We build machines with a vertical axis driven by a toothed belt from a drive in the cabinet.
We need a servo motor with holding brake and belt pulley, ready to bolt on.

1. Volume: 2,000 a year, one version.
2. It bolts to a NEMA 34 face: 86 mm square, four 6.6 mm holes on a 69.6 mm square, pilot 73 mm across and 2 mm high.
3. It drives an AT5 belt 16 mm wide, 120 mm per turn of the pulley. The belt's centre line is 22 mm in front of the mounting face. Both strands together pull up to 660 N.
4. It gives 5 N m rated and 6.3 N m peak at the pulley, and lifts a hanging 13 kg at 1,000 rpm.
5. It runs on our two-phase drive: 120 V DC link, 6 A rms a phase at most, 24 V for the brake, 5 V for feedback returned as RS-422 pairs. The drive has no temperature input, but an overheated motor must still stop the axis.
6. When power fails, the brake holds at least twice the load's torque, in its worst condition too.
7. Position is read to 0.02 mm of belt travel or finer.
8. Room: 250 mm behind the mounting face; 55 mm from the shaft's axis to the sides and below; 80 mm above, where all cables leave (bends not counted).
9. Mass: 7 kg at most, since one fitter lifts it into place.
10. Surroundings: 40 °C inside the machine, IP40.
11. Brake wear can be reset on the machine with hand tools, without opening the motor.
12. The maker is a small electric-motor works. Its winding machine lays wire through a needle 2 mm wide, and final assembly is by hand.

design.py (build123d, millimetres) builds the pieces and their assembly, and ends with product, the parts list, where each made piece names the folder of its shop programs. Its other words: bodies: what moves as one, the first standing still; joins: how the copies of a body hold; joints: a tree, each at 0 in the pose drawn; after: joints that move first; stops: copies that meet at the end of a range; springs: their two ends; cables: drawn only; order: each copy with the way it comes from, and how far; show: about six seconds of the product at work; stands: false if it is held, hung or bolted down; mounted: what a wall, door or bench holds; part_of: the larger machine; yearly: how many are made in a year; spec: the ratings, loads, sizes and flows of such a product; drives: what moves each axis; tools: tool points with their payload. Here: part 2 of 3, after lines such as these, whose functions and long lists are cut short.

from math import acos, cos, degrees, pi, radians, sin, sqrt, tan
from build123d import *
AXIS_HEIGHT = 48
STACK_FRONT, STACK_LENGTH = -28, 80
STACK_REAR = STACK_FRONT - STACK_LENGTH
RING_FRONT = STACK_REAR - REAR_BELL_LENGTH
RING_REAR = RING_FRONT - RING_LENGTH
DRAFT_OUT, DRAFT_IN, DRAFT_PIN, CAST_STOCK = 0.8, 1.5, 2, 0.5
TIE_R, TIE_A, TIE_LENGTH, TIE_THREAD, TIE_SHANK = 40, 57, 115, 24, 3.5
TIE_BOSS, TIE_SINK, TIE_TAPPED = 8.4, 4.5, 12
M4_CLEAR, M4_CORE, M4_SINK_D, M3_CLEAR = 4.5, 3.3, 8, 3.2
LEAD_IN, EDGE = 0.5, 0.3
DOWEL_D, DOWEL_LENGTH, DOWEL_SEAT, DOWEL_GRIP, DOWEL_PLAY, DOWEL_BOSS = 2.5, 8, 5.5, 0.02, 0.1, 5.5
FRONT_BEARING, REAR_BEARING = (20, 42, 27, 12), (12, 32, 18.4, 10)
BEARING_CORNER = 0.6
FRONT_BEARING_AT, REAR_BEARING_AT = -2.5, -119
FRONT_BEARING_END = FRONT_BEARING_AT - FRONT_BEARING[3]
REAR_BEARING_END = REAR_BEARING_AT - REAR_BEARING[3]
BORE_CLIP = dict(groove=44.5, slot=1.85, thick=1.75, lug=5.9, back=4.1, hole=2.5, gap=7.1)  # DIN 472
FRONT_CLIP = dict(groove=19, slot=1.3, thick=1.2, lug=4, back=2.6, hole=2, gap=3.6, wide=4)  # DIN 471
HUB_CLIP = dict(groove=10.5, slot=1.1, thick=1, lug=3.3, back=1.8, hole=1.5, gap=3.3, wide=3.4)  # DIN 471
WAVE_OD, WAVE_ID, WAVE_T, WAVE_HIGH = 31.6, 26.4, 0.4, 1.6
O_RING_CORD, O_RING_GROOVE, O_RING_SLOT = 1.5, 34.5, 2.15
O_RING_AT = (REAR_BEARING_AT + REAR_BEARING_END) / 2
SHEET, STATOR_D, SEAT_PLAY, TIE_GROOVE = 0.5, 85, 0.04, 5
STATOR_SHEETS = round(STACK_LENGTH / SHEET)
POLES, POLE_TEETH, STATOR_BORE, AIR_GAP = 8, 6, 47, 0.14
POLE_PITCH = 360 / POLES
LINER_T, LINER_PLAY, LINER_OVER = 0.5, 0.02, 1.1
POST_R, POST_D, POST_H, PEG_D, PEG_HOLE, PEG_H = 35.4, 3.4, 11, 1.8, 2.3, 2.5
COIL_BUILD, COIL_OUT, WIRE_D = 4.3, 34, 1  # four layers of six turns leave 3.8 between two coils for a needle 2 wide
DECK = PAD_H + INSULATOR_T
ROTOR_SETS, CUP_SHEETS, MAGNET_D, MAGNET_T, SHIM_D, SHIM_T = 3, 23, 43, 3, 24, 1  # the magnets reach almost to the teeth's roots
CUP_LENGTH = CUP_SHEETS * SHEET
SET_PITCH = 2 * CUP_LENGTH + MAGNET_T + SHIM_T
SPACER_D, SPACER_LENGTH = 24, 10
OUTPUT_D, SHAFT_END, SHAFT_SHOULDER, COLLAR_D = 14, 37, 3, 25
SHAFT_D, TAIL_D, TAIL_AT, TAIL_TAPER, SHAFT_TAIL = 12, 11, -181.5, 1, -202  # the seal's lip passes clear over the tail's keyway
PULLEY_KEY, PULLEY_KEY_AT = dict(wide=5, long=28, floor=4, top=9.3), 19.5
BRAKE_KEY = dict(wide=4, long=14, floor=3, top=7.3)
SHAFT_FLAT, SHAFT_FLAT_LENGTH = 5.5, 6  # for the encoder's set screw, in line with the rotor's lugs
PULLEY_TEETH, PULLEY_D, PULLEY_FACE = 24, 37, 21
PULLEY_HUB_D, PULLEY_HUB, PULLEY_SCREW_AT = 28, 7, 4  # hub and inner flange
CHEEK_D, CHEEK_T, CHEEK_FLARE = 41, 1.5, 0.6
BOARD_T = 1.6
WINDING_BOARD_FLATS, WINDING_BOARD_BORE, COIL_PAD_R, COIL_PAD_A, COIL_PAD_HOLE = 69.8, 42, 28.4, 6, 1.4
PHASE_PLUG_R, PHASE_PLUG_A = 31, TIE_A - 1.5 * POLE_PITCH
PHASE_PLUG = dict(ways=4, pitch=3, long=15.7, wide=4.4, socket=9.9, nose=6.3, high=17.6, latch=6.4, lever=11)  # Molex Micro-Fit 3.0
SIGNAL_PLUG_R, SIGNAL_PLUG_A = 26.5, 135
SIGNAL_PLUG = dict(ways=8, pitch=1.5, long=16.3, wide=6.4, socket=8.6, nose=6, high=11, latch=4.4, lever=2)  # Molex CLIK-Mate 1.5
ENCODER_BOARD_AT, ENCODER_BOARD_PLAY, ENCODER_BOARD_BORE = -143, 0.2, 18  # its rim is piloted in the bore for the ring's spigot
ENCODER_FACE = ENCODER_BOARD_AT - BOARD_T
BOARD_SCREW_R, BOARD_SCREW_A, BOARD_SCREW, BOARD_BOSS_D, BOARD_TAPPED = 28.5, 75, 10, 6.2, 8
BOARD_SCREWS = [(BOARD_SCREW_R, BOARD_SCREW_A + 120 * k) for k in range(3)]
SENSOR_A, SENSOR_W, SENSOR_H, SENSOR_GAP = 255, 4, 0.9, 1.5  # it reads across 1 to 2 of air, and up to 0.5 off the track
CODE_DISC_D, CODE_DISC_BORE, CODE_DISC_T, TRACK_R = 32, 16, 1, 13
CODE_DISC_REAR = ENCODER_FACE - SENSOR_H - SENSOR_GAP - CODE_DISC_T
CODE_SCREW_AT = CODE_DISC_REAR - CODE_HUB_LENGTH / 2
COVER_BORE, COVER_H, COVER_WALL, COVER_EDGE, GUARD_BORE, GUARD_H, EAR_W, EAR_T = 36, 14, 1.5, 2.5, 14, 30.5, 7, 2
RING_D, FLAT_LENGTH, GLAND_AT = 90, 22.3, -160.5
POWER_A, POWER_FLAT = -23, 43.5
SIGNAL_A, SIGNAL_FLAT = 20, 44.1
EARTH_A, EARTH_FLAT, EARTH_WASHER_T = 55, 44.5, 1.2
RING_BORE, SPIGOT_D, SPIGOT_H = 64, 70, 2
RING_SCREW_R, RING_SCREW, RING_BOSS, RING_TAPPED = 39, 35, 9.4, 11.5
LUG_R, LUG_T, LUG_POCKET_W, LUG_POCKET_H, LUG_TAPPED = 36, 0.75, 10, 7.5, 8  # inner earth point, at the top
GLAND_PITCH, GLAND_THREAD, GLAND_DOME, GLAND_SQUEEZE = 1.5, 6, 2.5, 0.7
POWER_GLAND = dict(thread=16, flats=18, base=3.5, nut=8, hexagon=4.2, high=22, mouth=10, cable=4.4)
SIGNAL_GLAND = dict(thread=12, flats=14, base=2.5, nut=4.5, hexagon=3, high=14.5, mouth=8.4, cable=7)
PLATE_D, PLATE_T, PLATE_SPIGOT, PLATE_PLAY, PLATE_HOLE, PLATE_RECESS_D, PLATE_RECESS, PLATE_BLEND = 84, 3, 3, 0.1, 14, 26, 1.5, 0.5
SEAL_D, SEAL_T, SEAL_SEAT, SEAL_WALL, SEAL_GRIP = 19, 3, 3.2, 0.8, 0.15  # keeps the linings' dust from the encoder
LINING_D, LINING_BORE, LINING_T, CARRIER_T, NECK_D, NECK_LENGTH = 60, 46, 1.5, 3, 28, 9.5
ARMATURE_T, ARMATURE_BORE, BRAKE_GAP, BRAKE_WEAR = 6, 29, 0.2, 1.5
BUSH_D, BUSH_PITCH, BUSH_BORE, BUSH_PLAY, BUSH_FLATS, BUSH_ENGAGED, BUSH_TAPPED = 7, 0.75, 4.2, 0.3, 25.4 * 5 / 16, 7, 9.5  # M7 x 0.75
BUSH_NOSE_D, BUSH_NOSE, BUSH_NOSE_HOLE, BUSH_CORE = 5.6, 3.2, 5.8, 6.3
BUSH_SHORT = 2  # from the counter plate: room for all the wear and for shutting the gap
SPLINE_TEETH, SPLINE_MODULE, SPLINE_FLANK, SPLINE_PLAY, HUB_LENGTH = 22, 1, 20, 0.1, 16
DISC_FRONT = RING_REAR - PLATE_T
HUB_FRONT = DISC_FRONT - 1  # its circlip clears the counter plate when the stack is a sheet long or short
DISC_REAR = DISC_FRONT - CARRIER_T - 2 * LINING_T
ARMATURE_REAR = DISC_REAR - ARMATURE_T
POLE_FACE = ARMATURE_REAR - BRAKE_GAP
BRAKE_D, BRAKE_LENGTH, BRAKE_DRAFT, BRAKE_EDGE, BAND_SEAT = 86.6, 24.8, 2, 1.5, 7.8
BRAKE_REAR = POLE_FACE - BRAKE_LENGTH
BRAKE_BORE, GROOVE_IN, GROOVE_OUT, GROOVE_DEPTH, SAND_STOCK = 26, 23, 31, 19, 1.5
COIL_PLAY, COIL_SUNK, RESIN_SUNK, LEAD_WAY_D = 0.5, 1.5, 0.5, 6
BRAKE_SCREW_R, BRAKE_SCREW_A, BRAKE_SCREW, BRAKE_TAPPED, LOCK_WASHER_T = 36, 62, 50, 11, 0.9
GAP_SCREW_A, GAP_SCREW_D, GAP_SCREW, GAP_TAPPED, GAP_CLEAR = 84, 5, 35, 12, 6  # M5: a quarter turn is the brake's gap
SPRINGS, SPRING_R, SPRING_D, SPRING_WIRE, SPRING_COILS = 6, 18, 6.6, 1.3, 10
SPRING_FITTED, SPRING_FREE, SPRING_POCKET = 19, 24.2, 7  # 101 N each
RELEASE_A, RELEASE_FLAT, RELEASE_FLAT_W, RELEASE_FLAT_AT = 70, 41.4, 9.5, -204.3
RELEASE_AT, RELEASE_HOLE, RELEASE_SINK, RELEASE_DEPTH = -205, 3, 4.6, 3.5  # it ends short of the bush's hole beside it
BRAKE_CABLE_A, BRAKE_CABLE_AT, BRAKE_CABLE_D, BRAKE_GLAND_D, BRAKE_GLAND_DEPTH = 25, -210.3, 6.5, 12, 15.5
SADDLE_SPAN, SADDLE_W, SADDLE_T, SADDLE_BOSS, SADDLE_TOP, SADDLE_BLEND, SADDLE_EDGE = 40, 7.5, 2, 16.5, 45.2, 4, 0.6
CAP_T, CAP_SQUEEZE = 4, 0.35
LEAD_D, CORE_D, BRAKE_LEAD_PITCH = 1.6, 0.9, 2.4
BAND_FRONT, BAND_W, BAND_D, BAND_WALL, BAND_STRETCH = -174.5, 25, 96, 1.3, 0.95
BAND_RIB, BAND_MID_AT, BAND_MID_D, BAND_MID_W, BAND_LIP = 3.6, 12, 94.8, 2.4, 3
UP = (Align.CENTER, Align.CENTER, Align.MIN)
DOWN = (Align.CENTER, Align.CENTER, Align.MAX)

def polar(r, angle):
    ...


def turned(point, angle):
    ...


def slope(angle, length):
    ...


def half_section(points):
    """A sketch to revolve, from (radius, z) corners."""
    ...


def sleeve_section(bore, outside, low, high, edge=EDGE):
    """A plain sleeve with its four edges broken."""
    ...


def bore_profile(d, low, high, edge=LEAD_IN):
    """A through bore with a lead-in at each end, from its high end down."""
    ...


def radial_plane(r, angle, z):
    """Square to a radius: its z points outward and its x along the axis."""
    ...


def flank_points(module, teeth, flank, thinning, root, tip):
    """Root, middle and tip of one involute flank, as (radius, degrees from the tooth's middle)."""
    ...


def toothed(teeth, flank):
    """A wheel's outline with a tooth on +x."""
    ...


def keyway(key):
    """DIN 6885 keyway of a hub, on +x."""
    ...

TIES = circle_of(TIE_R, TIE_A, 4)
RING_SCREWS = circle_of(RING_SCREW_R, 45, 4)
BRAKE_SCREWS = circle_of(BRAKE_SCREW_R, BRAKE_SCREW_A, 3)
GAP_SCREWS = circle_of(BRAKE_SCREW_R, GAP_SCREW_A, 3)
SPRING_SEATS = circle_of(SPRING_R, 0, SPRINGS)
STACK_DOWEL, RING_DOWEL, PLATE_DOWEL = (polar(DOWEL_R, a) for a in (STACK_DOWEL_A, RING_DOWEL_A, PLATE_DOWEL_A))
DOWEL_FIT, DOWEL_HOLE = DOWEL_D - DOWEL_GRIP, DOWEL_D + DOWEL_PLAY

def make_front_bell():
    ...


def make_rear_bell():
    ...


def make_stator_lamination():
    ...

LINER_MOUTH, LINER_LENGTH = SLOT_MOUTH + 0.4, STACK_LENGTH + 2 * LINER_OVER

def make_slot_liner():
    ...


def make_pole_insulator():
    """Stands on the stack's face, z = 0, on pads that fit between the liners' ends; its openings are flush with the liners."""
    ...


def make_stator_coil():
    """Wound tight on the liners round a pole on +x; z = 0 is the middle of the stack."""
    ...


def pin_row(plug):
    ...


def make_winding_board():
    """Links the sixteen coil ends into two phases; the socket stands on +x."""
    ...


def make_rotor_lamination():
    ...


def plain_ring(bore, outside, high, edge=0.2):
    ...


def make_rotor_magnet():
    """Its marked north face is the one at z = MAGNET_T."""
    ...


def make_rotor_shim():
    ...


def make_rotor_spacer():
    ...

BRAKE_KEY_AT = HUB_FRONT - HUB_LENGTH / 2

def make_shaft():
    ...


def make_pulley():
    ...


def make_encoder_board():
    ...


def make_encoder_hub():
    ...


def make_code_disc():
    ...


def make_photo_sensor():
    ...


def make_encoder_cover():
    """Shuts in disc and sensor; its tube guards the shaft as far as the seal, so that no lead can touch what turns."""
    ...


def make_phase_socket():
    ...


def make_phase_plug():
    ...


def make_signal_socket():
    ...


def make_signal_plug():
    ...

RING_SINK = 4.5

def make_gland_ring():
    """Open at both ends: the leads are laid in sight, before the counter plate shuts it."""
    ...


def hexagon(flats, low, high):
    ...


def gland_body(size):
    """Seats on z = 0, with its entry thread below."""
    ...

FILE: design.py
def gland_nut(size):
    r, mouth, top = size["flats"] / 2 - 0.1 + (size is SIGNAL_GLAND), size["mouth"] / 2, size["high"]
    shoulder = size["nut"] + size["hexagon"]
    with BuildPart() as nut:
        add(hexagon(size["flats"], size["nut"], size["hexagon"]))
        with BuildSketch(Plane.XZ) as dome:
            Polygon((mouth, shoulder - 0.5), (r, shoulder - 0.5), (r, top), (mouth, top), align=None)
            fillet(dome.vertices().group_by(Axis.Y)[-1].sort_by(Axis.X)[-1], 0.75 * (r - mouth))
        revolve(axis=Axis.Z)
        Cylinder(size["thread"] / 2, 2 * (top - GLAND_DOME), mode=Mode.SUBTRACT)
    return nut.part


def gland_seal(size):
    low = size["nut"] + size["hexagon"]
    with BuildPart() as seal:
        revolve(sleeve_section(size["cable"], size["thread"], low, size["high"] - GLAND_DOME + GLAND_SQUEEZE), Axis.Z)
    return seal.part


def make_power_gland():
    return gland_body(POWER_GLAND)


def make_power_gland_nut():
    return gland_nut(POWER_GLAND)


def make_power_gland_seal():
    return gland_seal(POWER_GLAND)


def make_signal_gland():
    return gland_body(SIGNAL_GLAND)


def make_signal_gland_nut():
    return gland_nut(SIGNAL_GLAND)


def make_signal_gland_seal():
    return gland_seal(SIGNAL_GLAND)


def make_toothed_washer():
    with BuildPart() as washer:
        with BuildSketch():
            Circle(4.2)
            Circle(2.15, mode=Mode.SUBTRACT)
            with PolarLocations(4, 11):
                Rectangle(1.8, 0.7, rotation=25, mode=Mode.SUBTRACT)
        extrude(amount=EARTH_WASHER_T)
    return washer.part


LUG_REACH, LUG_BARREL = 13, 3.3


def make_earth_lug():
    with BuildPart() as lug:
        with BuildSketch():
            Circle(4)
            Rectangle(7, 2.8, align=(Align.MIN, Align.CENTER))
            Circle(2.15, mode=Mode.SUBTRACT)
        extrude(amount=LUG_T)
        with BuildSketch(Plane.YZ.offset(6)):
            with Locations((0, LUG_BARREL / 2)):
                Circle(LUG_BARREL / 2)
                Circle(LUG_BARREL / 2 - LUG_T, mode=Mode.SUBTRACT)
        extrude(amount=LUG_REACH - 6)
    return lug.part


# ---------------------------------------------------------------- brake
PLATE_TOP = PLATE_T + PLATE_SPIGOT


def plate_outside():
    """From the spigot's end to the friction face, z = 0."""
    spigot, rim = (RING_BORE - PLATE_PLAY) / 2, PLATE_D / 2
    return [(spigot - LEAD_IN, PLATE_TOP), (spigot, PLATE_TOP - LEAD_IN), (spigot, PLATE_T), (rim - EDGE, PLATE_T), (rim, PLATE_T - EDGE), (rim, EDGE), (rim - EDGE, 0)]


def plate_inside():
    """The seal's seat, the shaft's hole and the recess for the hub's circlip."""
    seat, hole, recess = SEAL_D / 2, PLATE_HOLE / 2, PLATE_RECESS_D / 2
    floor = PLATE_TOP - SEAL_SEAT
    return [(seat + EDGE, PLATE_TOP), (seat, PLATE_TOP - EDGE), (seat, floor), (hole, floor), (hole, PLATE_RECESS), (recess, PLATE_RECESS), (recess, 0)]


def make_counter_plate():
    """The wall between brake and encoder."""
    with BuildPart() as plate:
        with BuildSketch(Plane.XZ) as section:
            Polygon(*plate_outside(), *plate_inside()[::-1], align=None)
            fillet(section.vertices().filter_by_position(Axis.Y, PLATE_T - 0.01, PLATE_T + 0.01).sort_by(Axis.X)[0], PLATE_BLEND)
        revolve(axis=Axis.Z)
        with Locations(*BRAKE_SCREWS):
            Cylinder(BUSH_NOSE_HOLE / 2, PLATE_T, align=UP, mode=Mode.SUBTRACT)
        with Locations(PLATE_DOWEL):
            Cylinder(DOWEL_HOLE / 2, PLATE_T, align=UP, mode=Mode.SUBTRACT)
    return plate.part


def make_shaft_seal():
    """Its open side, z = 0, faces the brake."""
    rim, lip = SEAL_D / 2 + SEAL_GRIP, SHAFT_D / 2 - SEAL_GRIP
    web = SEAL_T - SEAL_WALL
    with BuildPart() as seal:
        revolve(half_section([(rim - EDGE, 0), (rim, EDGE), (rim, SEAL_T), (lip + SEAL_WALL, SEAL_T), (lip, SEAL_WALL), (lip + SEAL_WALL, EDGE),
                              (lip + 2 * SEAL_WALL, web), (rim - 1.5 * SEAL_WALL, web), (rim - 1.5 * SEAL_WALL, 0)]), Axis.Z)
    return seal.part


def armature_outline():
    """Three notches ride on the bushes, which take the braking torque; the gap screws pass freely through three holes."""
    notch = BUSH_D + BUSH_PLAY
    with BuildSketch() as outline:
        Circle(PLATE_D / 2)
        Circle(ARMATURE_BORE / 2, mode=Mode.SUBTRACT)
        with PolarLocations(BRAKE_SCREW_R + notch / 2, len(BRAKE_SCREWS), BRAKE_SCREW_A):
            SlotOverall(2 * notch, notch, mode=Mode.SUBTRACT)
        with Locations(*GAP_SCREWS):
            Circle(GAP_CLEAR / 2, mode=Mode.SUBTRACT)
    return outline.sketch


def make_armature():
    with BuildPart() as armature:
        extrude(armature_outline(), amount=ARMATURE_T, dir=(0, 0, 1))
    return armature.part


BUSH_LENGTH = DISC_FRONT - POLE_FACE - BUSH_SHORT
BUSH_HEAD_AT = BRAKE_GAP + ARMATURE_T + BRAKE_WEAR
BUSH_THREAD_END = BUSH_TAPPED - BUSH_ENGAGED


def make_spacer_bush():
    """A sleeve bolt; z = 0 is the pole face. It stays short of the counter plate, so that the gap screws alone set the brake's gap.
    Its head keeps armature and springs captive, and its nose locates the brake on the counter plate."""
    with BuildPart() as bush:
        with BuildSketch(Plane.XY.offset(BUSH_HEAD_AT)):
            RegularPolygon(BUSH_FLATS / 2, 6, major_radius=False)
        extrude(amount=BUSH_LENGTH - BUSH_HEAD_AT)
        with Locations((0, 0, BUSH_HEAD_AT)):
            Cylinder(BUSH_D / 2, BUSH_HEAD_AT + BUSH_ENGAGED, align=DOWN)
        chamfer(bush.edges().group_by(Axis.Z)[0], LEAD_IN)
        with Locations((0, 0, BUSH_LENGTH)):
            Cylinder(BUSH_NOSE_D / 2, BUSH_NOSE, align=UP)
        chamfer(bush.edges().group_by(Axis.Z)[-1], EDGE)
        Hole(BUSH_BORE / 2)
    return bush.part


def make_brake_spring():
    with BuildPart() as spring:
        Cylinder(SPRING_D / 2, SPRING_FITTED, align=UP)
        Cylinder(SPRING_D / 2 - SPRING_WIRE, SPRING_FITTED, align=UP, mode=Mode.SUBTRACT)
    return spring.part


SPLINE_TIP = SPLINE_MODULE * (SPLINE_TEETH / 2 + 1)
SPLINE_ROOT = SPLINE_MODULE * (SPLINE_TEETH / 2 - 1.25)
SPLINE_MINOR = 21  # the carrier's bore


def make_brake_hub():
    flank = flank_points(SPLINE_MODULE, SPLINE_TEETH, SPLINE_FLANK, SPLINE_PLAY, SPLINE_ROOT, SPLINE_TIP + 0.05)
    with BuildPart() as hub:
        revolve(sleeve_section(TAIL_D, 2 * SPLINE_TIP, 0, HUB_LENGTH, LEAD_IN), Axis.Z)
        extrude(toothed(SPLINE_TEETH, flank), amount=HUB_LENGTH, dir=(0, 0, 1), mode=Mode.INTERSECT)
        extrude(keyway(BRAKE_KEY), amount=HUB_LENGTH, mode=Mode.SUBTRACT)
    return hub.part


def carrier_spline():
    return toothed(SPLINE_TEETH, flank_points(SPLINE_MODULE, SPLINE_TEETH, SPLINE_FLANK, -SPLINE_PLAY, SPLINE_MINOR / 2, SPLINE_TIP + 0.25))


def carrier_profile():
    """The web's front is z = 0; the neck lengthens the spline toward the rear."""
    rim, neck = LINING_D / 2, NECK_D / 2
    return [(rim, 0), (rim, -CARRIER_T), (neck, -CARRIER_T), (neck, 0.3 - NECK_LENGTH), (neck - 0.3, -NECK_LENGTH)]


def make_disc_carrier():
    with BuildPart() as carrier:
        revolve(half_section([*carrier_profile(), *bore_profile(SPLINE_MINOR, -NECK_LENGTH, 0)[::-1]]), Axis.Z)
        extrude(carrier_spline(), amount=NECK_LENGTH, dir=(0, 0, -1), mode=Mode.SUBTRACT)
    return carrier.part


def make_brake_lining():
    with BuildPart() as lining:
        with BuildSketch():
            Circle(LINING_D / 2)
            Circle(LINING_BORE / 2, mode=Mode.SUBTRACT)
        extrude(amount=LINING_T)
    return lining.part


def brake_radius(z):
    """The cast rim narrows from the pole face, z = 0, to the back."""
    return BRAKE_D / 2 + slope(BRAKE_DRAFT, z)


LEAD_WAY = polar(GROOVE_OUT, BRAKE_CABLE_A)


def coil_groove():
    """With the notch down which the coil's leads slide to the gland's hole."""
    with BuildSketch() as groove:
        Circle(GROOVE_OUT)
        Circle(GROOVE_IN, mode=Mode.SUBTRACT)
        with Locations(LEAD_WAY):
            Circle(LEAD_WAY_D / 2)
    return groove.sketch


def magnet_body_casting():
    """With stock on the pole face and the band's seat; the mould parts at the pole face."""
    seat, foot = PLATE_D / 2 + SAND_STOCK, -BAND_SEAT - 1.2
    with BuildPart() as body:
        with BuildSketch(Plane.XZ) as section:
            Polygon((0, -BRAKE_LENGTH), (brake_radius(-BRAKE_LENGTH), -BRAKE_LENGTH), (brake_radius(foot), foot), (seat, -BAND_SEAT),
                    (seat + slope(BRAKE_DRAFT, BAND_SEAT + SAND_STOCK), SAND_STOCK), (0, SAND_STOCK), align=None)
            fillet(section.vertices().group_by(Axis.Y)[0].sort_by(Axis.X)[-1], BRAKE_EDGE)
        revolve(axis=Axis.Z)
    return body.part


def band_seat_profile():
    r = PLATE_D / 2
    return [(r - LEAD_IN, 0), (r, -LEAD_IN), (r, -BAND_SEAT), (r + 2, -BAND_SEAT - 2)]


def make_magnet_body():
    with BuildPart() as body:
        add(magnet_body_casting())
        seat = band_seat_profile()
        revolve(half_section([(0, 0), *seat, (seat[-1][0], 2 * SAND_STOCK), (0, 2 * SAND_STOCK)]), Axis.Z, mode=Mode.SUBTRACT)
        revolve(half_section([(0, 0), *bore_profile(BRAKE_BORE, -BRAKE_LENGTH, 0), (0, -BRAKE_LENGTH)]), Axis.Z, mode=Mode.SUBTRACT)
        extrude(coil_groove(), amount=GROOVE_DEPTH, dir=(0, 0, -1), mode=Mode.SUBTRACT)
        with Locations(*SPRING_SEATS):
            Cylinder(SPRING_POCKET / 2, SPRING_FITTED - BRAKE_GAP, align=DOWN, mode=Mode.SUBTRACT)
        with Locations(*BRAKE_SCREWS):
            Cylinder(M4_CLEAR / 2, BRAKE_LENGTH, align=DOWN, mode=Mode.SUBTRACT)
            Cylinder(BUSH_D / 2, BUSH_TAPPED, align=DOWN, mode=Mode.SUBTRACT)  # M7 x 0.75
            Cylinder(BUSH_CORE / 2, BUSH_TAPPED + 2 * BUSH_PITCH, align=DOWN, mode=Mode.SUBTRACT)
        with Locations(*GAP_SCREWS):
            Cylinder(GAP_CLEAR / 2, BRAKE_LENGTH - GAP_TAPPED, align=DOWN, mode=Mode.SUBTRACT)
        with Locations(*[(x, y, -BRAKE_LENGTH) for x, y in GAP_SCREWS]):
            Cylinder(GAP_SCREW_D / 2, GAP_TAPPED, align=UP, mode=Mode.SUBTRACT)  # M5
        for angle in (RELEASE_A, RELEASE_A + 180):  # flats and pivot holes for a hand release
            with Locations(radial_plane(RELEASE_FLAT, angle, RELEASE_FLAT_AT - POLE_FACE)):
                Box(RELEASE_FLAT_W, BRAKE_D, 5, align=UP, mode=Mode.SUBTRACT)
            with Locations(radial_plane(RELEASE_FLAT, angle, RELEASE_AT - POLE_FACE)):
                CounterSinkHole(RELEASE_HOLE / 2, RELEASE_SINK / 2, RELEASE_DEPTH, 90)
        with Locations(radial_plane(BRAKE_D / 2, BRAKE_CABLE_A, BRAKE_CABLE_AT - POLE_FACE)):
            Cylinder(BRAKE_GLAND_D / 2, BRAKE_GLAND_DEPTH, align=DOWN, mode=Mode.SUBTRACT)  # M12 x 1.5
            Cylinder((BRAKE_GLAND_D - GLAND_PITCH) / 2, BRAKE_GLAND_DEPTH + 1.6 * GLAND_PITCH, align=DOWN, mode=Mode.SUBTRACT)
    return body.part


def make_brake_coil():
    """Lies on the groove's floor, clear of both walls."""
    with BuildPart() as coil:
        revolve(sleeve_section(2 * (GROOVE_IN + COIL_PLAY), 2 * (GROOVE_OUT - COIL_PLAY), -GROOVE_DEPTH, -COIL_SUNK, LEAD_IN), Axis.Z)
    return coil.part


def make_potting_resin():
    """Poured round the coil and its two leads once the gland has shut the cross hole."""
    with BuildPart() as resin:
        extrude(coil_groove().moved(Pos(0, 0, -GROOVE_DEPTH)), amount=GROOVE_DEPTH - RESIN_SUNK, dir=(0, 0, 1))
        add(make_brake_coil(), mode=Mode.SUBTRACT)
        with Locations(radial_plane(GROOVE_OUT - 2 * COIL_PLAY, BRAKE_CABLE_A, BRAKE_CABLE_AT - POLE_FACE)):
            with GridLocations(0, BRAKE_LEAD_PITCH, 1, 2):
                Cylinder(LEAD_D / 2, LEAD_WAY_D, align=UP, mode=Mode.SUBTRACT)
    return resin.part


def brake_rim(extra=0.0):
    """The cone of the magnet body's cast rim, with z = 0 at the cable."""
    z = BRAKE_CABLE_AT - POLE_FACE
    with BuildPart() as rim:
        Cone(brake_radius(z - SADDLE_SPAN) + extra, brake_radius(z + SADDLE_SPAN) + extra, 2 * SADDLE_SPAN, rotation=(0, 0, 180))
    return rim.part


def make_cable_saddle():
    """Lies on the brake's rim, on +x."""
    with BuildPart() as saddle:
        with BuildSketch(radial_plane(SADDLE_TOP, 0, 0)) as outline:
            RectangleRounded(SADDLE_W, SADDLE_SPAN, 1.2)
            Circle(SADDLE_BOSS / 2)
            fillet([v for v in outline.vertices() if 1 < abs(v.Y) < SADDLE_BOSS], SADDLE_BLEND)
        extrude(amount=-SADDLE_BOSS)
        add(brake_rim(SADDLE_T), mode=Mode.INTERSECT)
        fillet(saddle.faces().filter_by(GeomType.CONE).edges(), SADDLE_EDGE)
        with Locations(radial_plane(SADDLE_TOP, 0, 0)):
            Cone(SADDLE_BOSS / 2 - SADDLE_EDGE, SADDLE_BOSS / 2 - SADDLE_EDGE - slope(DRAFT_PIN, SADDLE_W), SADDLE_W, align=DOWN)
            Cylinder(BRAKE_GLAND_D / 2 + 0.15, SADDLE_W, align=DOWN, mode=Mode.SUBTRACT)
        add(brake_rim(), mode=Mode.SUBTRACT)
    return saddle.part


BRAKE_GLAND_THREAD = 9


def make_brake_gland():
    with BuildPart() as gland:
        add(hexagon(14, 0, 5))
        revolve(half_section([(0, 0), (9, 0), (9, 3.2), (6.2, 5), (0, 5)]), Axis.Z, mode=Mode.INTERSECT)  # crowned
        Cylinder(BRAKE_GLAND_D / 2, BRAKE_GLAND_THREAD, align=DOWN)
        with Locations((0, 0, 5)):
            CounterBoreHole(BRAKE_CABLE_D / 2, 4.8, 3)
    return gland.part


def make_sealing_cap():
    with BuildPart() as cap:
        Cylinder(BRAKE_BORE / 2 + CAP_SQUEEZE, CAP_T, align=UP)
        chamfer(cap.edges().filter_by(GeomType.CIRCLE), LEAD_IN)
        with Locations((0, 0, 1.2)):
            Cylinder(BRAKE_BORE / 2 - 1.5, CAP_T, align=UP, mode=Mode.SUBTRACT)
    return cap.part


def make_dust_band():
    """Three ribs; the front edge, z = 0, grips the ring and the rear lip the magnet body, both 2 % under size."""
    inner, lip, crest = RING_D / 2 - BAND_STRETCH, PLATE_D / 2 - BAND_STRETCH, BAND_D / 2
    valley, bead, low = RING_D / 2 + BAND_WALL, BAND_RIB / 2, BAND_MID_W / 2
    foot = -BAND_MID_AT - low - 1
    with BuildPart() as band:
        with BuildSketch(Plane.XZ):
            with BuildLine():
                Polyline((valley, 0), (inner, 0), (inner, BAND_LIP - BAND_W), (lip, BAND_LIP - BAND_W), (lip, -BAND_W), (crest - 2, -BAND_W))
                RadiusArc((crest - 2, -BAND_W), (crest, 2 - BAND_W), -2)
                SagittaArc((crest, 2 - BAND_W), (valley, foot), -0.3)
                Line((valley, foot), (valley, -BAND_MID_AT - low))
                ThreePointArc((valley, -BAND_MID_AT - low), (BAND_MID_D / 2, -BAND_MID_AT), (valley, low - BAND_MID_AT))
                Line((valley, low - BAND_MID_AT), (valley, -BAND_RIB))
                ThreePointArc((valley, -BAND_RIB), (crest, -bead), (valley, 0))
            make_face()
        revolve(axis=Axis.Z)
    return band.part


# ---------------------------------------------------------------- standard parts
def cap_screw(d, length, shank=None, thread=None):
    """ISO 4762; a long one has a rolled thread on a thinner shank."""
    head, key = {3: (5.5, 2.5), 4: (7, 3)}[d]
    with BuildPart() as screw:
        Cylinder(head / 2, d, align=UP)
        chamfer(screw.edges().group_by(Axis.Z)[-1], 0.1 * d)
        Cylinder((shank or d) / 2, length, align=DOWN)
        if thread:
            with Locations((0, 0, -length)):
                Cylinder(d / 2, thread, align=UP)
        chamfer(screw.edges().group_by(Axis.Z)[0], 0.12 * d)
        with BuildSketch(Plane.XY.offset(d)):
            RegularPolygon(key / 2, 6, major_radius=False)
        extrude(amount=-0.55 * d, mode=Mode.SUBTRACT)
    return screw.part


def set_screw(d, length):
    """ISO 4026."""
    with BuildPart() as screw:
        Cylinder(d / 2, length, align=DOWN)
        chamfer(screw.edges().group_by(Axis.Z)[0], 0.12 * d)
        with BuildSketch():
            RegularPolygon(d / 4, 6, major_radius=False)
        extrude(amount=-min(0.39 * length, 0.7 * d), mode=Mode.SUBTRACT)
    return screw.part


def make_lock_washer():
    with BuildPart() as washer:
        Cylinder(3.8, LOCK_WASHER_T, align=UP)
        Cylinder(2.3, LOCK_WASHER_T, align=UP, mode=Mode.SUBTRACT)
        with Locations(Location((3.8, 0, LOCK_WASHER_T / 2), (30, 0, 0))):
            Box(3.8, 0.3, 4 * LOCK_WASHER_T, mode=Mode.SUBTRACT)
    return washer.part


def make_dowel():
    with BuildPart() as dowel:
        Cylinder(DOWEL_D / 2, DOWEL_LENGTH, align=UP)
        chamfer(dowel.edges().filter_by(GeomType.CIRCLE), 0.1 * DOWEL_D)
    return dowel.part


def parallel_key(size):
    with BuildPart() as key:
        with BuildSketch():
            SlotOverall(size["long"], size["wide"])
        extrude(amount=size["wide"])
    return key.part


def bearing_rings(size):
    bore, outside, inner, width = size
    return plain_ring(bore, inner, width, BEARING_CORNER), plain_ring(inner + 0.4, outside, width, BEARING_CORNER)


def shaft_circlip(size):
    """DIN 471, as it sits in its groove."""
    inner, lug, back, gap, wide, hole = size["groove"] / 2, *(size[name] for name in ("lug", "back", "gap", "wide", "hole"))
    across = (gap + wide) / 2
    with BuildPart() as ring:
        with BuildSketch():
            with Locations((0, 0.2 * back)):
                Circle(inner + 0.8 * back)
            with Locations((-across, -0.6 * inner), (across, -0.6 * inner)):
                Rectangle(wide, inner + lug, align=(Align.CENTER, Align.MAX))
            Circle(inner + lug, mode=Mode.INTERSECT)
            Circle(inner, mode=Mode.SUBTRACT)
            Rectangle(gap, inner + 2 * lug, align=(Align.CENTER, Align.MAX), mode=Mode.SUBTRACT)
            down = sqrt((inner + lug - hole) ** 2 - across**2)
            with Locations((-across, -down), (across, -down)):
                Circle(hole / 2, mode=Mode.SUBTRACT)
        extrude(amount=size["thick"])
    return ring.part


def make_bore_circlip():
    """DIN 472, as it sits in its groove."""
    outer, lug, back, hole, gap = BORE_CLIP["groove"] / 2, *(BORE_CLIP[name] for name in ("lug", "back", "hole", "gap"))
    reach, across = outer - lug + hole, gap / 2 + hole
    turn = 90 - degrees(acos(across / reach))
    with BuildPart() as ring:
        with BuildSketch():
            Circle(outer + back)
            with Locations((0, -0.2 * back)):
                Circle(outer - 0.8 * back, mode=Mode.SUBTRACT)
            with Locations(Rot(0, 0, turn)):
                with Locations((-gap / 4, -outer)):
                    Rectangle(2 * hole + gap / 2, 2 * lug)
            mirror(about=Plane.YZ)
            Circle(outer, mode=Mode.INTERSECT)
            Rectangle(gap, 2 * outer, align=(Align.CENTER, Align.MAX), mode=Mode.SUBTRACT)
            with Locations(*[polar(reach, side * turn - 90) for side in (-1, 1)]):
                Circle(hole / 2, mode=Mode.SUBTRACT)
        extrude(amount=BORE_CLIP["thick"])
    return ring.part


def make_wave_washer():
    """Three waves, at its working height; 3 mm high when free."""
    wave = (WAVE_HIGH - WAVE_T) / 2
    edge = lambda d: Edge.make_spline([(*polar(d / 2, a), wave + wave * cos(radians(3 * a))) for a in range(0, 360, 10)], periodic=True)
    with BuildPart() as washer:
        extrude(Face.make_surface_from_curves(edge(WAVE_ID), edge(WAVE_OD)), amount=WAVE_T, dir=(0, 0, 1))
    return washer.part


def make_o_ring():
    with BuildPart() as ring:
        Torus((REAR_BEARING[1] + O_RING_CORD) / 2, O_RING_CORD / 2)
    return ring.part


# ---------------------------------------------------------------- places
MOTOR = Plane(origin=(0, 0, AXIS_HEIGHT), x_dir=(0, 0, 1), z_dir=(1, 0, 0)).location


def at(station, angle=0, offset=(0, 0)):
    """A piece's z toward the pulley."""
    return MOTOR * Location((*offset, station), (0, 0, angle))


def facing_rear(station, angle=0, offset=(0, 0)):
    return at(station, angle, offset) * Rot(180, 0, 0)


def radial(r, angle, station, spin=0):
    """A piece's z outward along a radius."""
    return MOTOR * radial_plane(r, angle, station).location * Rot(0, 0, spin)


def point(r, angle, station, aside=0):
    """A point in the product, aside from the radius toward greater angles."""
    u, v = turned((r, aside), angle)
    return [station, -v, AXIS_HEIGHT + u]


def outward(angle, along=0, aside=0):
    u, v = turned((1, aside), angle)
    return [along, -v, u]


SET_FRONTS = [STACK_FRONT - k * SET_PITCH for k in range(ROTOR_SETS)]
CUPS = [(front - second * (CUP_LENGTH + MAGNET_T), (k + second) % 2) for k, front in enumerate(SET_FRONTS) for second in (0, 1)]  # front face, south or north
WINDING_BOARD_AT = STACK_REAR - POST_H
WINDING_FACE = WINDING_BOARD_AT - BOARD_T
POLE_AS = [PHASE_PLUG_A - POLE_PITCH * (k + 0.5) for k in range(POLES)]  # in the order of the board's pads
LUG_AT = RING_REAR + LUG_POCKET_H


def rotor_sheet_places():
    return [facing_rear(front - k * SHEET) if south else at(front - (k + 1) * SHEET) for front, south in CUPS for k in range(CUP_SHEETS)]


def magnet_places():
    """Each magnet's marked north face lies on its north cup, so the middle one is turned over."""
    return [facing_rear(front - CUP_LENGTH) if south else at(front - CUP_LENGTH - MAGNET_T) for front, south in CUPS[::2]]


def dowel_places():
    return [facing_rear(RING_FRONT + DOWEL_SEAT, 0, RING_DOWEL), facing_rear(STACK_FRONT + DOWEL_SEAT, 0, STACK_DOWEL),
            at(STACK_REAR - DOWEL_SEAT, 0, STACK_DOWEL), facing_rear(RING_REAR + DOWEL_SEAT, 0, PLATE_DOWEL)]


if __name__ == "__main__":
    stator_sheet, rotor_sheet, liner, insulator, coil = make_stator_lamination(), make_rotor_lamination(), make_slot_liner(), make_pole_insulator(), make_stator_coil()
    magnet, shim, spacer, dowel, lining = make_rotor_magnet(), make_rotor_shim(), make_rotor_spacer(), make_dowel(), make_brake_lining()
    bush, spring, lock_washer, hub_clip = make_spacer_bush(), make_brake_spring(), make_lock_washer(), shaft_circlip(HUB_CLIP)
    front_inner, front_outer = bearing_rings(FRONT_BEARING)
    rear_inner, rear_outer = bearing_rings(REAR_BEARING)
    tie_screw, ring_screw, brake_screw = cap_screw(4, TIE_LENGTH, TIE_SHANK, TIE_THREAD), cap_screw(4, RING_SCREW), cap_screw(4, BRAKE_SCREW)
    board_screw, gap_screw = cap_screw(3, BOARD_SCREW), set_screw(GAP_SCREW_D, GAP_SCREW)
    phase_place = facing_rear(WINDING_FACE, PHASE_PLUG_A, polar(PHASE_PLUG_R, PHASE_PLUG_A))
    signal_place = facing_rear(ENCODER_FACE, SIGNAL_PLUG_A, polar(SIGNAL_PLUG_R, SIGNAL_PLUG_A))
    power_port, signal_port = radial(POWER_FLAT, POWER_A, GLAND_AT, -15), radial(SIGNAL_FLAT, SIGNAL_A, GLAND_AT, 20)
    assembly = Compound(children=[
        at(0) * make_front_bell(),  # Front bell-1
        at(STACK_REAR) * make_rear_bell(),  # Rear bell-1
        *[at(STACK_FRONT - (k + 1) * SHEET, TIE_A) * stator_sheet for k in range(STATOR_SHEETS)],  # Stator lamination
        *[at(STACK_REAR - LINER_OVER, a + POLE_PITCH / 2) * liner for a in POLE_AS],  # Slot liner
        at(STACK_FRONT, TIE_A - POLE_PITCH) * insulator,  # Pole insulator-1
        facing_rear(STACK_REAR, TIE_A) * insulator,  # Pole insulator-2
        *[at(STACK_FRONT - STACK_LENGTH / 2, a) * coil for a in POLE_AS],  # Stator coil
        facing_rear(WINDING_BOARD_AT, PHASE_PLUG_A) * make_winding_board(),  # Winding board-1
        phase_place * make_phase_socket(),  # Phase socket-1
        phase_place * make_phase_plug(),  # Phase plug-1
        *[at(-TIE_SINK, 0, place) * tie_screw for place in TIES],  # Tie screw
        at(0) * make_shaft(),  # Shaft-1
        *[place * rotor_sheet for place in rotor_sheet_places()],  # Rotor lamination
        *[place * magnet for place in magnet_places()],  # Rotor magnet
        *[at(front) * shim for front in SET_FRONTS[1:]],  # Rotor shim
        *[at(station) * spacer for station in (STACK_FRONT, STACK_REAR - SPACER_LENGTH)],  # Rotor spacer
        at(FRONT_BEARING_END) * front_inner,  # Front bearing inner-1
        at(FRONT_BEARING_END) * front_outer,  # Front bearing outer-1
        at(FRONT_BEARING_END - BORE_CLIP["thick"]) * make_bore_circlip(),  # Bore circlip-1
        at(FRONT_BEARING_AT) * shaft_circlip(FRONT_CLIP),  # Bearing circlip-1
        at(REAR_BEARING_END) * rear_inner,  # Rear bearing inner-1
        at(REAR_BEARING_END) * rear_outer,  # Rear bearing outer-1
        at(REAR_BEARING_END - WAVE_HIGH) * make_wave_washer(),  # Wave washer-1
        at(O_RING_AT) * make_o_ring(),  # O-ring-1
        at(SHAFT_SHOULDER) * make_pulley(),  # Pulley-1
        radial(PULLEY_KEY["floor"], 0, PULLEY_KEY_AT) * parallel_key(PULLEY_KEY),  # Pulley key-1
        radial(PULLEY_KEY["floor"] + PULLEY_KEY["wide"] + 5, 0, SHAFT_SHOULDER + PULLEY_SCREW_AT) * set_screw(4, 5),  # Pulley set screw-1
        facing_rear(ENCODER_BOARD_AT, SENSOR_A) * make_encoder_board(),  # Encoder board-1
        facing_rear(ENCODER_FACE, SENSOR_A, polar(TRACK_R, SENSOR_A)) * make_photo_sensor(),  # Photo sensor-1
        signal_place * make_signal_socket(),  # Signal socket-1
        signal_place * make_signal_plug(),  # Signal plug-1
        at(CODE_DISC_REAR) * make_encoder_hub(),  # Encoder hub-1
        at(CODE_DISC_REAR) * make_code_disc(),  # Code disc-1
        radial(SHAFT_FLAT + 5, 0, CODE_SCREW_AT) * set_screw(3, 5),  # Hub set screw-1
        facing_rear(ENCODER_FACE, SENSOR_A) * make_encoder_cover(),  # Encoder cover-1
        *[facing_rear(ENCODER_FACE - EAR_T, 0, polar(*place)) * board_screw for place in BOARD_SCREWS],  # Board screw
        at(RING_FRONT) * make_gland_ring(),  # Gland ring-1
        *[place * dowel for place in dowel_places()],  # Dowel
        *[facing_rear(RING_REAR + RING_SINK, 0, place) * ring_screw for place in RING_SCREWS],  # Ring screw
        power_port * make_power_gland(),  # Power gland-1
        power_port * make_power_gland_nut(),  # Power gland nut-1
        power_port * make_power_gland_seal(),  # Power gland seal-1

        signal_port * make_signal_gland(),  # Signal gland-1
        signal_port * make_signal_gland_nut(),  # Signal gland nut-1
        signal_port * make_signal_gland_seal(),  # Signal gland seal-1
        radial(EARTH_FLAT, EARTH_A, GLAND_AT) * make_toothed_washer(),  # Toothed washer-1
        radial(EARTH_FLAT + EARTH_WASHER_T, EARTH_A, GLAND_AT) * cap_screw(4, 8),  # Earth screw-1
        facing_rear(LUG_AT, 180, (LUG_R, 0)) * make_earth_lug(),  # Earth lug-1
        facing_rear(LUG_AT - LUG_T - LOCK_WASHER_T, 0, (LUG_R, 0)) * cap_screw(4, 8),  # Earth lug screw-1
        at(DISC_FRONT) * make_counter_plate(),  # Counter plate-1
        at(DISC_FRONT + PLATE_TOP - SEAL_SEAT) * make_shaft_seal(),  # Shaft seal-1
        at(HUB_FRONT - HUB_LENGTH) * make_brake_hub(),  # Brake hub-1
        radial(BRAKE_KEY["floor"], 0, BRAKE_KEY_AT) * parallel_key(BRAKE_KEY),  # Brake key-1
        *[at(station) * hub_clip for station in (HUB_FRONT, HUB_FRONT - HUB_LENGTH - HUB_CLIP["thick"])],  # Hub circlip
        at(DISC_FRONT - LINING_T) * make_disc_carrier(),  # Disc carrier-1
        *[at(station) * lining for station in (DISC_FRONT - LINING_T, DISC_REAR)],  # Brake lining
        at(ARMATURE_REAR) * make_armature(),  # Armature-1
        *[at(POLE_FACE, 0, place) * bush for place in BRAKE_SCREWS],  # Spacer bush
        *[at(ARMATURE_REAR - SPRING_FITTED, 0, place) * spring for place in SPRING_SEATS],  # Brake spring
        at(POLE_FACE) * make_magnet_body(),  # Magnet body-1
        at(POLE_FACE) * make_brake_coil(),  # Brake coil-1
        at(POLE_FACE) * make_potting_resin(),  # Potting resin-1
        *[facing_rear(BRAKE_REAR, 0, place) * lock_washer for place in BRAKE_SCREWS],  # Lock washer
        facing_rear(LUG_AT - LUG_T, 0, (LUG_R, 0)) * lock_washer,  # Lock washer-4
        *[facing_rear(BRAKE_REAR - LOCK_WASHER_T, 0, place) * brake_screw for place in BRAKE_SCREWS],  # Brake screw
        *[facing_rear(DISC_FRONT - GAP_SCREW, 0, place) * gap_screw for place in GAP_SCREWS],  # Gap screw
        at(BRAKE_CABLE_AT, BRAKE_CABLE_A) * make_cable_saddle(),  # Cable saddle-1
        radial(SADDLE_TOP, BRAKE_CABLE_A, BRAKE_CABLE_AT, 18) * make_brake_gland(),  # Brake gland-1
        at(BRAKE_REAR) * make_sealing_cap(),  # Sealing cap-1
        at(BAND_FRONT) * make_dust_band(),  # Dust band-1
    ])


# ---------------------------------------------------------------- product
def copies(name, count):
    return [f"{name}-{k + 1}" for k in range(count)]


def made(name, material, finish, **more):
    return {name: {"folder": name.lower().replace(" ", "_"), "material": material, "finish": finish, **more}}


def bought(name, what, material, finish, grams, **more):
    return {name: {"bought": what, "material": material, "finish": finish, "grams": grams, **more}}


def male(d, pitch, start, end):
    return [{"male": True, "d": d, "pitch": pitch, "from": [0, 0, start], "to": [0, 0, end]}]


def female(d, pitch, start, end):
    return {"male": False, "d": d, "pitch": pitch, "from": start, "to": end}


def put(names, way=None, travel=0, **more):
    step = {"put": [names] if isinstance(names, str) else list(names), **more}
    return {**step, "from": way, "travel": travel} if way else step


def stacked(sheets):
    return [put(sheets[0]), *[put(sheet, REAR, 2) for sheet in sheets[1:]]]


def bonded(row):
    return [[a, b, "glue"] for a, b in zip(row, row[1:])]


def lead(d, colour, *way):
    return {"d": d, "finish": colour, "through": [["frame", place, direction] for place, direction in way]}


FRONT, REAR = [1, 0, 0], [-1, 0, 0]
STATOR_STACK = copies("Stator lamination", STATOR_SHEETS)
ROTOR_STACK = copies("Rotor lamination", len(CUPS) * CUP_SHEETS)
CUP_STACKS = [ROTOR_STACK[k * CUP_SHEETS:(k + 1) * CUP_SHEETS] for k in range(len(CUPS))]
BETWEEN_CUPS = ["Rotor magnet-1", "Rotor shim-1", "Rotor magnet-2", "Rotor shim-2", "Rotor magnet-3", "Rotor spacer-2"]
ROTOR_ROW = ["Rotor spacer-1", *[name for cup, after in zip(CUP_STACKS, BETWEEN_CUPS) for name in (*cup, after)]]
POWER_GLAND_NAME, SIGNAL_GLAND_NAME = "brass cable gland M16 x 1.5, IP68", "brass EMC cable gland M12 x 1.5, IP68"
FRICTION_DISC_NAME = "splined friction disc 60 x 6 for a spring brake, linings bonded and ground, friction 0.35 or more on steel"


def power_way(place, along, aside):
    """Through the power gland, and on toward the drive; place is the wire's angle in the bundle."""
    a, b = polar((POWER_GLAND["cable"] - LEAD_D) / 2, place)
    return [(point(RING_BORE / 2 + 3, POWER_A, GLAND_AT + a, b), outward(POWER_A)),
            (point(POWER_FLAT + POWER_GLAND["high"], POWER_A, GLAND_AT + a, b), outward(POWER_A)),
            (point(POWER_FLAT + 50, POWER_A, GLAND_AT + along, aside), outward(POWER_A, (along - a) / 25))]


def phase_leads():
    top = WINDING_FACE - PHASE_PLUG["high"]
    wires = zip(pin_row(PHASE_PLUG), ("black", "brown", "red", "orange"), (18, 306, 162, 90), (4.5, 9.5, 1, 1), (-1, -3, -0.5, 1.5))
    return [lead(LEAD_D, f"{colour} plastic", (point(PHASE_PLUG_R, PHASE_PLUG_A, top, y), REAR), (point(PHASE_PLUG_R - 4, PHASE_PLUG_A, RING_FRONT, y), REAR),
                 *power_way(place, along, aside)) for y, colour, place, along, aside in wires]


def earth_lead():
    return lead(LEAD_D, "#b5c22e plastic", (point(LUG_R - LUG_REACH, 0, LUG_AT - LUG_BARREL / 2), outward(180)),
                (point(15.5, -30, LUG_AT + 4), outward(-85, 1)), *power_way(234, 2.5, -2.5))


def coil_ends():
    end = STACK_REAR - DECK - COIL_BUILD
    return [lead(WIRE_D, "copper", (point(COIL_PAD_R, a + side * COIL_PAD_A, end), REAR), (point(COIL_PAD_R, a + side * COIL_PAD_A, WINDING_FACE), REAR))
            for a in POLE_AS for side in (-1, 1)]


def encoder_cable():
    """The cores go a third of the way round the cover's tube, which is their slack for plugging in."""
    top, jacket = ENCODER_FACE - SIGNAL_PLUG["high"], SIGNAL_FLAT - GLAND_THREAD
    colours = ("white", "brown", "green", "yellow", "grey", "pink", "blue", "red")
    bundle = [polar(2, a) for a in (292, 247, 337, 202, 22, 157, 67, 112)]
    cores = [lead(CORE_D, f"{colour} plastic", (point(SIGNAL_PLUG_R, SIGNAL_PLUG_A, top, y), REAR), (point(22 + b, 90, GLAND_AT - 8 + a), outward(0)),
                  *[(point(r, SIGNAL_A, GLAND_AT + a, b), outward(SIGNAL_A)) for r in (RING_BORE / 2, jacket)])
             for y, colour, (a, b) in zip(pin_row(SIGNAL_PLUG), colours, bundle)]
    mouth = SIGNAL_FLAT + SIGNAL_GLAND["high"]
    return [*cores, lead(SIGNAL_GLAND["cable"], "black rubber", (point(jacket, SIGNAL_A, GLAND_AT), outward(SIGNAL_A)), (point(mouth, SIGNAL_A, GLAND_AT), outward(SIGNAL_A)),
                         (point(mouth + 20, SIGNAL_A, GLAND_AT + 7, 1), outward(SIGNAL_A, 0.7)))]


def brake_cable():
    jacket, out = SADDLE_TOP - BRAKE_GLAND_THREAD, outward(BRAKE_CABLE_A)
    cores = [lead(LEAD_D, f"{colour} plastic", (point(GROOVE_OUT - COIL_PLAY, BRAKE_CABLE_A, BRAKE_CABLE_AT, y), out), (point(jacket, BRAKE_CABLE_A, BRAKE_CABLE_AT, y), out))
             for y, colour in ((-BRAKE_LEAD_PITCH / 2, "brown"), (BRAKE_LEAD_PITCH / 2, "blue"))]
    return [*cores, lead(BRAKE_CABLE_D, "black rubber", (point(jacket, BRAKE_CABLE_A, BRAKE_CABLE_AT), out), (point(SADDLE_TOP + 5, BRAKE_CABLE_A, BRAKE_CABLE_AT), out),
                         (point(SADDLE_TOP + 19, BRAKE_CABLE_A, BRAKE_CABLE_AT + 1.5, 1.8), outward(BRAKE_CABLE_A, 0.2, 0.2)))]


product = {
    "name": "Hybrid servo motor with brake and belt pulley",
    "yearly": 2000,
    "pieces": {
        **made("Front bell", "aluminium A380", "#2a2a2d paint", inside="aluminium"),
        **made("Rear bell", "aluminium A380", "#2a2a2d paint", inside="aluminium"),
        **made("Stator lamination", "electrical steel M400-50A", "#232325 paint"),  # only the bonded stack's rim is painted, masked at both ends where the lips grip it
        **made("Slot liner", "PET", "white plastic", flexible=True),
        **made("Pole insulator", "PA6-GF30", "white plastic"),
        **made("Winding board", "FR4", "green plastic"),
        **made("Shaft", "stainless steel 303", "stainless steel"),
        **made("Rotor lamination", "electrical steel M400-50A", "steel"),
        **made("Rotor spacer", "aluminium 6061-T6", "aluminium"),
        **made("Encoder board", "FR4", "green plastic"),
        **made("Encoder hub", "brass C360", "brass"),
        **made("Encoder cover", "PBT-GF30", "black plastic"),
        **made("Gland ring", "aluminium 6061-T6", "aluminium"),
        **made("Counter plate", "mild steel S235", "blackened steel"),
        **made("Brake hub", "steel C45", "blackened steel"),
        **made("Armature", "mild steel S235", "blackened steel"),
        **made("Spacer bush", "free-cutting steel 11SMnPb30", "blackened steel", threads=male(BUSH_D, BUSH_PITCH, BUSH_THREAD_END, -BUSH_ENGAGED)),
        **made("Brake spring", "spring steel", "steel"),
        **made("Magnet body", "ductile iron", "zinc steel", threads=[female(BUSH_D, BUSH_PITCH, [x, y, 0], [x, y, -BUSH_TAPPED]) for x, y in BRAKE_SCREWS]),
        **made("Cable saddle", "PA6", "#f5a21f plastic"),
        **made("Dust band", "rubber NBR", "black rubber"),
        # Only the wire is bought: the maker needle-winds the poles in place
        **bought("Stator coil", "motor winding, 24 turns of 1.0 enamelled copper wire, clockwise seen from the bore, 0.107 ohm, 6 A", "copper", "copper", 34),
        **bought("Rotor magnet", "ring magnet 43 x 17 x 3, magnetised along, north face marked, neodymium N35SH", "neodymium", "nickel", 27.5),
        **bought("Rotor shim", "shim ring 17 x 24 x 1, steel, DIN 988", "steel", "steel", 1.8),
        **bought("Pulley", "flanged timing pulley AT5, 24 teeth, for a belt 16 wide, bore 14 with keyway", "steel", "#a9774c zinc", 185,
                 threads=[female(4, 0.7, [PULLEY_HUB_D / 2, 0, PULLEY_SCREW_AT], [PULLEY_KEY["top"], 0, PULLEY_SCREW_AT])]),
        **bought("Phase socket", "Molex Micro-Fit 3.0 header 43650-0415, 4 ways, 8.5 A, 105 C", "LCP", "black plastic", 1),
        **bought("Phase plug", "Molex Micro-Fit 3.0 latching plug 43645-0400 with crimp contacts, 8.5 A, 105 C", "PA6", "black plastic", 1.2),
        **bought("Signal socket", "Molex CLIK-Mate 1.5 header 505405-0870, 8 ways, 105 C", "PA6", "white plastic", 0.8),
        **bought("Signal plug", "Molex CLIK-Mate 1.5 latching plug 502578-0800 with crimp contacts, 105 C", "PBT", "white plastic", 0.5),
        **bought("Photo sensor", "reflective optical encoder chip with its own LED, A B Z, doubles the lines, 5 V 20 mA, 105 C", "epoxy", "black plastic", 0.05),
        **bought("Code disc", "reflective glass code disc 32 x 16 x 1, 1000 lines and index", "glass", "grey glass", 1.5),
        **bought("Shaft seal", "shaft sealing ring 12 x 19 x 3, FKM, greased", "rubber FKM", "black rubber", 0.8),
        **bought("Disc carrier", FRICTION_DISC_NAME, "aluminium", "aluminium", 23),
        **bought("Brake lining", FRICTION_DISC_NAME, "friction compound", "#4a4036 plastic", 3.5),
        **bought("Brake coil", "self-bonded, taped brake coil 24 V 25 W", "copper", "copper", 110),
        **bought("Potting resin", "epoxy potting resin, 155 C", "epoxy", "black plastic", 8),
        **bought("Tie screw", "socket cap tie screw M4 x 115, rolled thread 24 long, 8.8", "steel", "zinc steel", 10, threads=male(4, 0.7, TIE_THREAD - TIE_LENGTH, -TIE_LENGTH)),
        **bought("Gap screw", "socket set screw M5 x 35, flat point, 45H", "steel", "blackened steel", 4.5, threads=male(GAP_SCREW_D, 0.8, 0, -GAP_SCREW)),
        **bought("Bore circlip", "bore circlip DIN 472 42 x 1.75, groove 44.5 x 1.85", "spring steel", "blackened steel", 5.4),
        **bought("Bearing circlip", "shaft circlip DIN 471 20 x 1.2, groove 19 x 1.3", "spring steel", "blackened steel", 1.3),
        **bought("Hub circlip", "shaft circlip DIN 471 11 x 1, groove 10.5 x 1.1", "spring steel", "blackened steel", 0.4),
        **bought("Wave washer", "wave spring washer for bearing 6201, 31.6 x 26.4 x 0.4, 50 N", "spring steel", "steel", 0.7, flexible=True),
        **bought("Pulley key", "parallel key DIN6885 A 5 x 5 x 28, steel C45", "steel C45", "steel", 5.3),
        **bought("Brake key", "parallel key DIN6885 A 4 x 4 x 14, steel C45", "steel C45", "steel", 1.7),
        **bought("Power gland", POWER_GLAND_NAME, "brass", "nickel", 15, threads=male(POWER_GLAND["thread"], GLAND_PITCH, 0, -GLAND_THREAD)),
        **bought("Power gland nut", POWER_GLAND_NAME, "brass", "nickel", 9),
        **bought("Power gland seal", POWER_GLAND_NAME, "rubber", "black rubber", 1),
        **bought("Signal gland", SIGNAL_GLAND_NAME, "brass", "nickel", 7, threads=male(SIGNAL_GLAND["thread"], GLAND_PITCH, 0, -GLAND_THREAD)),
        **bought("Signal gland nut", SIGNAL_GLAND_NAME, "brass", "nickel", 6),
        **bought("Signal gland seal", SIGNAL_GLAND_NAME, "rubber", "black rubber", 0.4),
        **bought("Brake gland", "low cable gland M12 x 1.5, nylon", "PA6", "black plastic", 1.5, threads=male(BRAKE_GLAND_D, GLAND_PITCH, 0, -BRAKE_GLAND_THREAD)),
        **bought("Toothed washer", "toothed lock washer DIN 6798 A 4.3", "spring steel", "zinc steel", 0.2),
        **bought("Lock washer", "spring lock washer M4, DIN 127 B, 4.1 x 7.6 x 0.9", "spring steel", "zinc steel", 0.2),
        **bought("Earth lug", "crimp ring terminal M4, 0.5-1.5 mm2", "copper", "tin", 0.6),
        **bought("Sealing cap", "bore sealing cap 26 x 4, NBR", "rubber NBR", "black rubber", 2),
        "Front bearing inner": {"bought": "BEARING 6004"},  # both bearings are sealed and greased for life
        "Front bearing outer": {"bought": "BEARING 6004"},
        "Rear bearing inner": {"bought": "BEARING 6201"},
        "Rear bearing outer": {"bought": "BEARING 6201"},
        "O-ring": {"bought": "ORING 32x1.5"},
        "Dowel": {"bought": f"ISO2338 {DOWEL_D}x{DOWEL_LENGTH}"},
        "Pulley set screw": {"bought": "ISO4026 M4x5"},
        "Hub set screw": {"bought": "ISO4026 M3x5"},
        "Board screw": {"bought": f"ISO4762 M3x{BOARD_SCREW}"},
        "Ring screw": {"bought": f"ISO4762 M4x{RING_SCREW}"},
        "Brake screw": {"bought": f"ISO4762 M4x{BRAKE_SCREW}", "finish": "zinc steel"},
        "Earth screw": {"bought": "ISO4762 M4x8", "finish": "zinc steel"},
        "Earth lug screw": {"bought": "ISO4762 M4x8"},
    },
    "bodies": {
        "frame": ["Front bell-1"],
        "rotor": ["Shaft-1", *ROTOR_ROW, "Front bearing inner-1", "Rear bearing inner-1", "Bearing circlip-1", "Pulley-1", "Pulley key-1",
                  "Pulley set screw-1", "Encoder hub-1", "Code disc-1", "Hub set screw-1", "Brake hub-1", "Brake key-1", *copies("Hub circlip", 2)],
        "friction disc": ["Disc carrier-1", *copies("Brake lining", 2)],
        "armature": ["Armature-1"],
    },
    # Screws without a lock washer, the bushes, and the set screws of pulley and encoder hub go in with thread locker, which isn't listed.
    # The gap screws go in dry: the brake screws' pull locks them.
    "joins": [
        *bonded(STATOR_STACK),  # bonding varnish
        *bonded(ROTOR_ROW),  # the maker also fills the tooth gaps with resin and balances the rotor
        *[["Shaft-1", name, "glue"] for name in ("Rotor spacer-1", *[cup[0] for cup in CUP_STACKS], "Rotor spacer-2")],
        ["Pole insulator-1", STATOR_STACK[0], "glue"], ["Pole insulator-2", STATOR_STACK[-1], "glue"],  # impregnating varnish
        *[[name, "Pole insulator-2", "glue"] for name in copies("Stator coil", POLES)],
        ["Winding board-1", "Pole insulator-2", "glue"],  # and by the sixteen soldered coil ends
        # Both plugs grip their contacts, and also latch
        ["Phase socket-1", "Winding board-1", "solder"], ["Phase plug-1", "Phase socket-1", "press"],
        ["Signal socket-1", "Encoder board-1", "solder"], ["Signal plug-1", "Signal socket-1", "press"],
        ["Photo sensor-1", "Encoder board-1", "solder"],
        ["Code disc-1", "Encoder hub-1", "glue"],  # elastic neutral-cure silicone on the hub's face; centred in a jig, with its index in line with the set screw
        ["Front bearing inner-1", "Shaft-1", "press"], ["Rear bearing inner-1", "Shaft-1", "press"],
        ["Rear bearing outer-1", "O-ring-1", "press"],  # the squeezed O-ring keeps the floating ring from creeping
        ["Bore circlip-1", "Front bell-1", "snap"], ["Bearing circlip-1", "Shaft-1", "snap"],
        *[[name, "Shaft-1", "snap"] for name in copies("Hub circlip", 2)],
        *[[name, host, "press"] for name, host in zip(copies("Dowel", 4), ("Rear bell-1", "Front bell-1", "Rear bell-1", "Gland ring-1"))],
        ["Potting resin-1", "Magnet body-1", "glue"], ["Brake coil-1", "Potting resin-1", "glue"],
        ["Shaft seal-1", "Counter plate-1", "press"], ["Sealing cap-1", "Magnet body-1", "press"],
        ["Dust band-1", "Gland ring-1", "press"],  # stretched on
    ],
    "joints": [
        {"name": "shaft", "type": "hinge", "on": "frame", "moves": "rotor", "at": point(0, 0, FRONT_BEARING_AT), "axis": FRONT, "after": {"release": BRAKE_GAP}},
        # The brake coil pulls the armature off, and the springs close it.
        {"name": "release", "type": "slide", "on": "frame", "moves": "armature", "at": point(0, 0, ARMATURE_REAR), "axis": REAR, "range": [0, BRAKE_GAP]},
        {"name": "float", "type": "slide", "on": "rotor", "moves": "friction disc", "at": point(0, 0, DISC_REAR), "axis": REAR, "range": [0, BRAKE_GAP], "after": {"release": BRAKE_GAP}},
    ],
    "stops": [
        {"joint": "release", "at": 0, "between": ["Armature-1", "Brake lining-2"]},
        {"joint": "release", "at": BRAKE_GAP, "between": ["Armature-1", "Magnet body-1"]},
        {"joint": "float", "at": 0, "between": ["Brake lining-1", "Counter plate-1"]},
        {"joint": "float", "at": BRAKE_GAP, "between": ["Brake lining-2", "Armature-1"]},
    ],
    "springs": [{"copy": name, "from": ["frame", point(x, 0, ARMATURE_REAR - SPRING_FITTED, y)], "to": ["armature", point(x, 0, ARMATURE_REAR, y)]}
                for name, (x, y) in zip(copies("Brake spring", SPRINGS), SPRING_SEATS)],
    # A phase has 0.43 ohm and about 7 mH: 5 N m takes 4 A rms, and 120 V leaves 3 N m (sine) to 3.7 (full bridge) at 1000 rpm, where the payload asks 2.4.
    "drives": [
        {"joint": "shaft", "by": ["Stator coil-1", "Rotor magnet-1"], "rated": 5, "peak": 6.3, "speed": 6000, "brake": True},
    ],
    "tools": [{"on": "Pulley-1", "at": point(PULLEY_D / 2, 90, SHAFT_SHOULDER + PULLEY_HUB + CHEEK_T + PULLEY_FACE / 2), "payload_kg": 13}],
    # Supplies come from the drive in the cabinet, which is left out:
    #   120 V DC link, fused in the drive, 6 A a phase at most: phases A (black, orange) and B (brown, red) through the M16 gland to the phase plug.
    #     All coils are wound one way; the winding board puts four in series and reverses every second one. Green-yellow is the earth, on the lug inside the ring.
    #   5 V, 100 mA: encoder board, through the screened cable in the M12 gland; A, B and Z return as RS-422 pairs to the drive's feedback input.
    #     At 95 C a switch on the board turns the three pairs off; the drive sees a broken line, cuts the phases and closes the brake.
    #   24 V, 1.04 A: brake coil, from the drive's brake output (with its varistor) through the black gland.
    #   The cabinet's stop button cuts the phases and the 24 V together, and the springs close the brake.
    "cables": [*phase_leads(), earth_lead(), *coil_ends(), *encoder_cable(), *brake_cable()],
    "order": [
        {"group": "winding board", "steps": [put("Winding board-1"), put("Phase socket-1", REAR, 6)]},
        {"group": "stator", "steps": [
            *stacked(STATOR_STACK),
            put(copies("Slot liner", POLES), REAR, LINER_LENGTH + 2),
            put("Pole insulator-1", FRONT, 6), put("Pole insulator-2", REAR, 6),
            put(copies("Stator coil", POLES), in_place="wound"),
            put("@winding board", REAR, 8)]},
        *[{"group": f"cup {k + 1}", "steps": stacked(cup)} for k, cup in enumerate(CUP_STACKS)],
        {"group": "rotor", "steps": [
            put("Shaft-1"), put("Rotor spacer-1", REAR, 190),
            *[step for k, after in enumerate(BETWEEN_CUPS) for step in (put(f"@cup {k + 1}", REAR, 180), put(after, REAR, 170))],
            put(["Rear bearing inner-1", "Rear bearing outer-1"], REAR, 90)]},
        {"group": "rear bell", "steps": [put("Rear bell-1"), put("Wave washer-1", FRONT, 26), put("O-ring-1", FRONT, 22), put("Dowel-1", REAR, 8), put("Dowel-3", FRONT, 8)]},
        {"group": "code wheel", "steps": [put("Encoder hub-1"), put("Code disc-1", FRONT, 22)]},
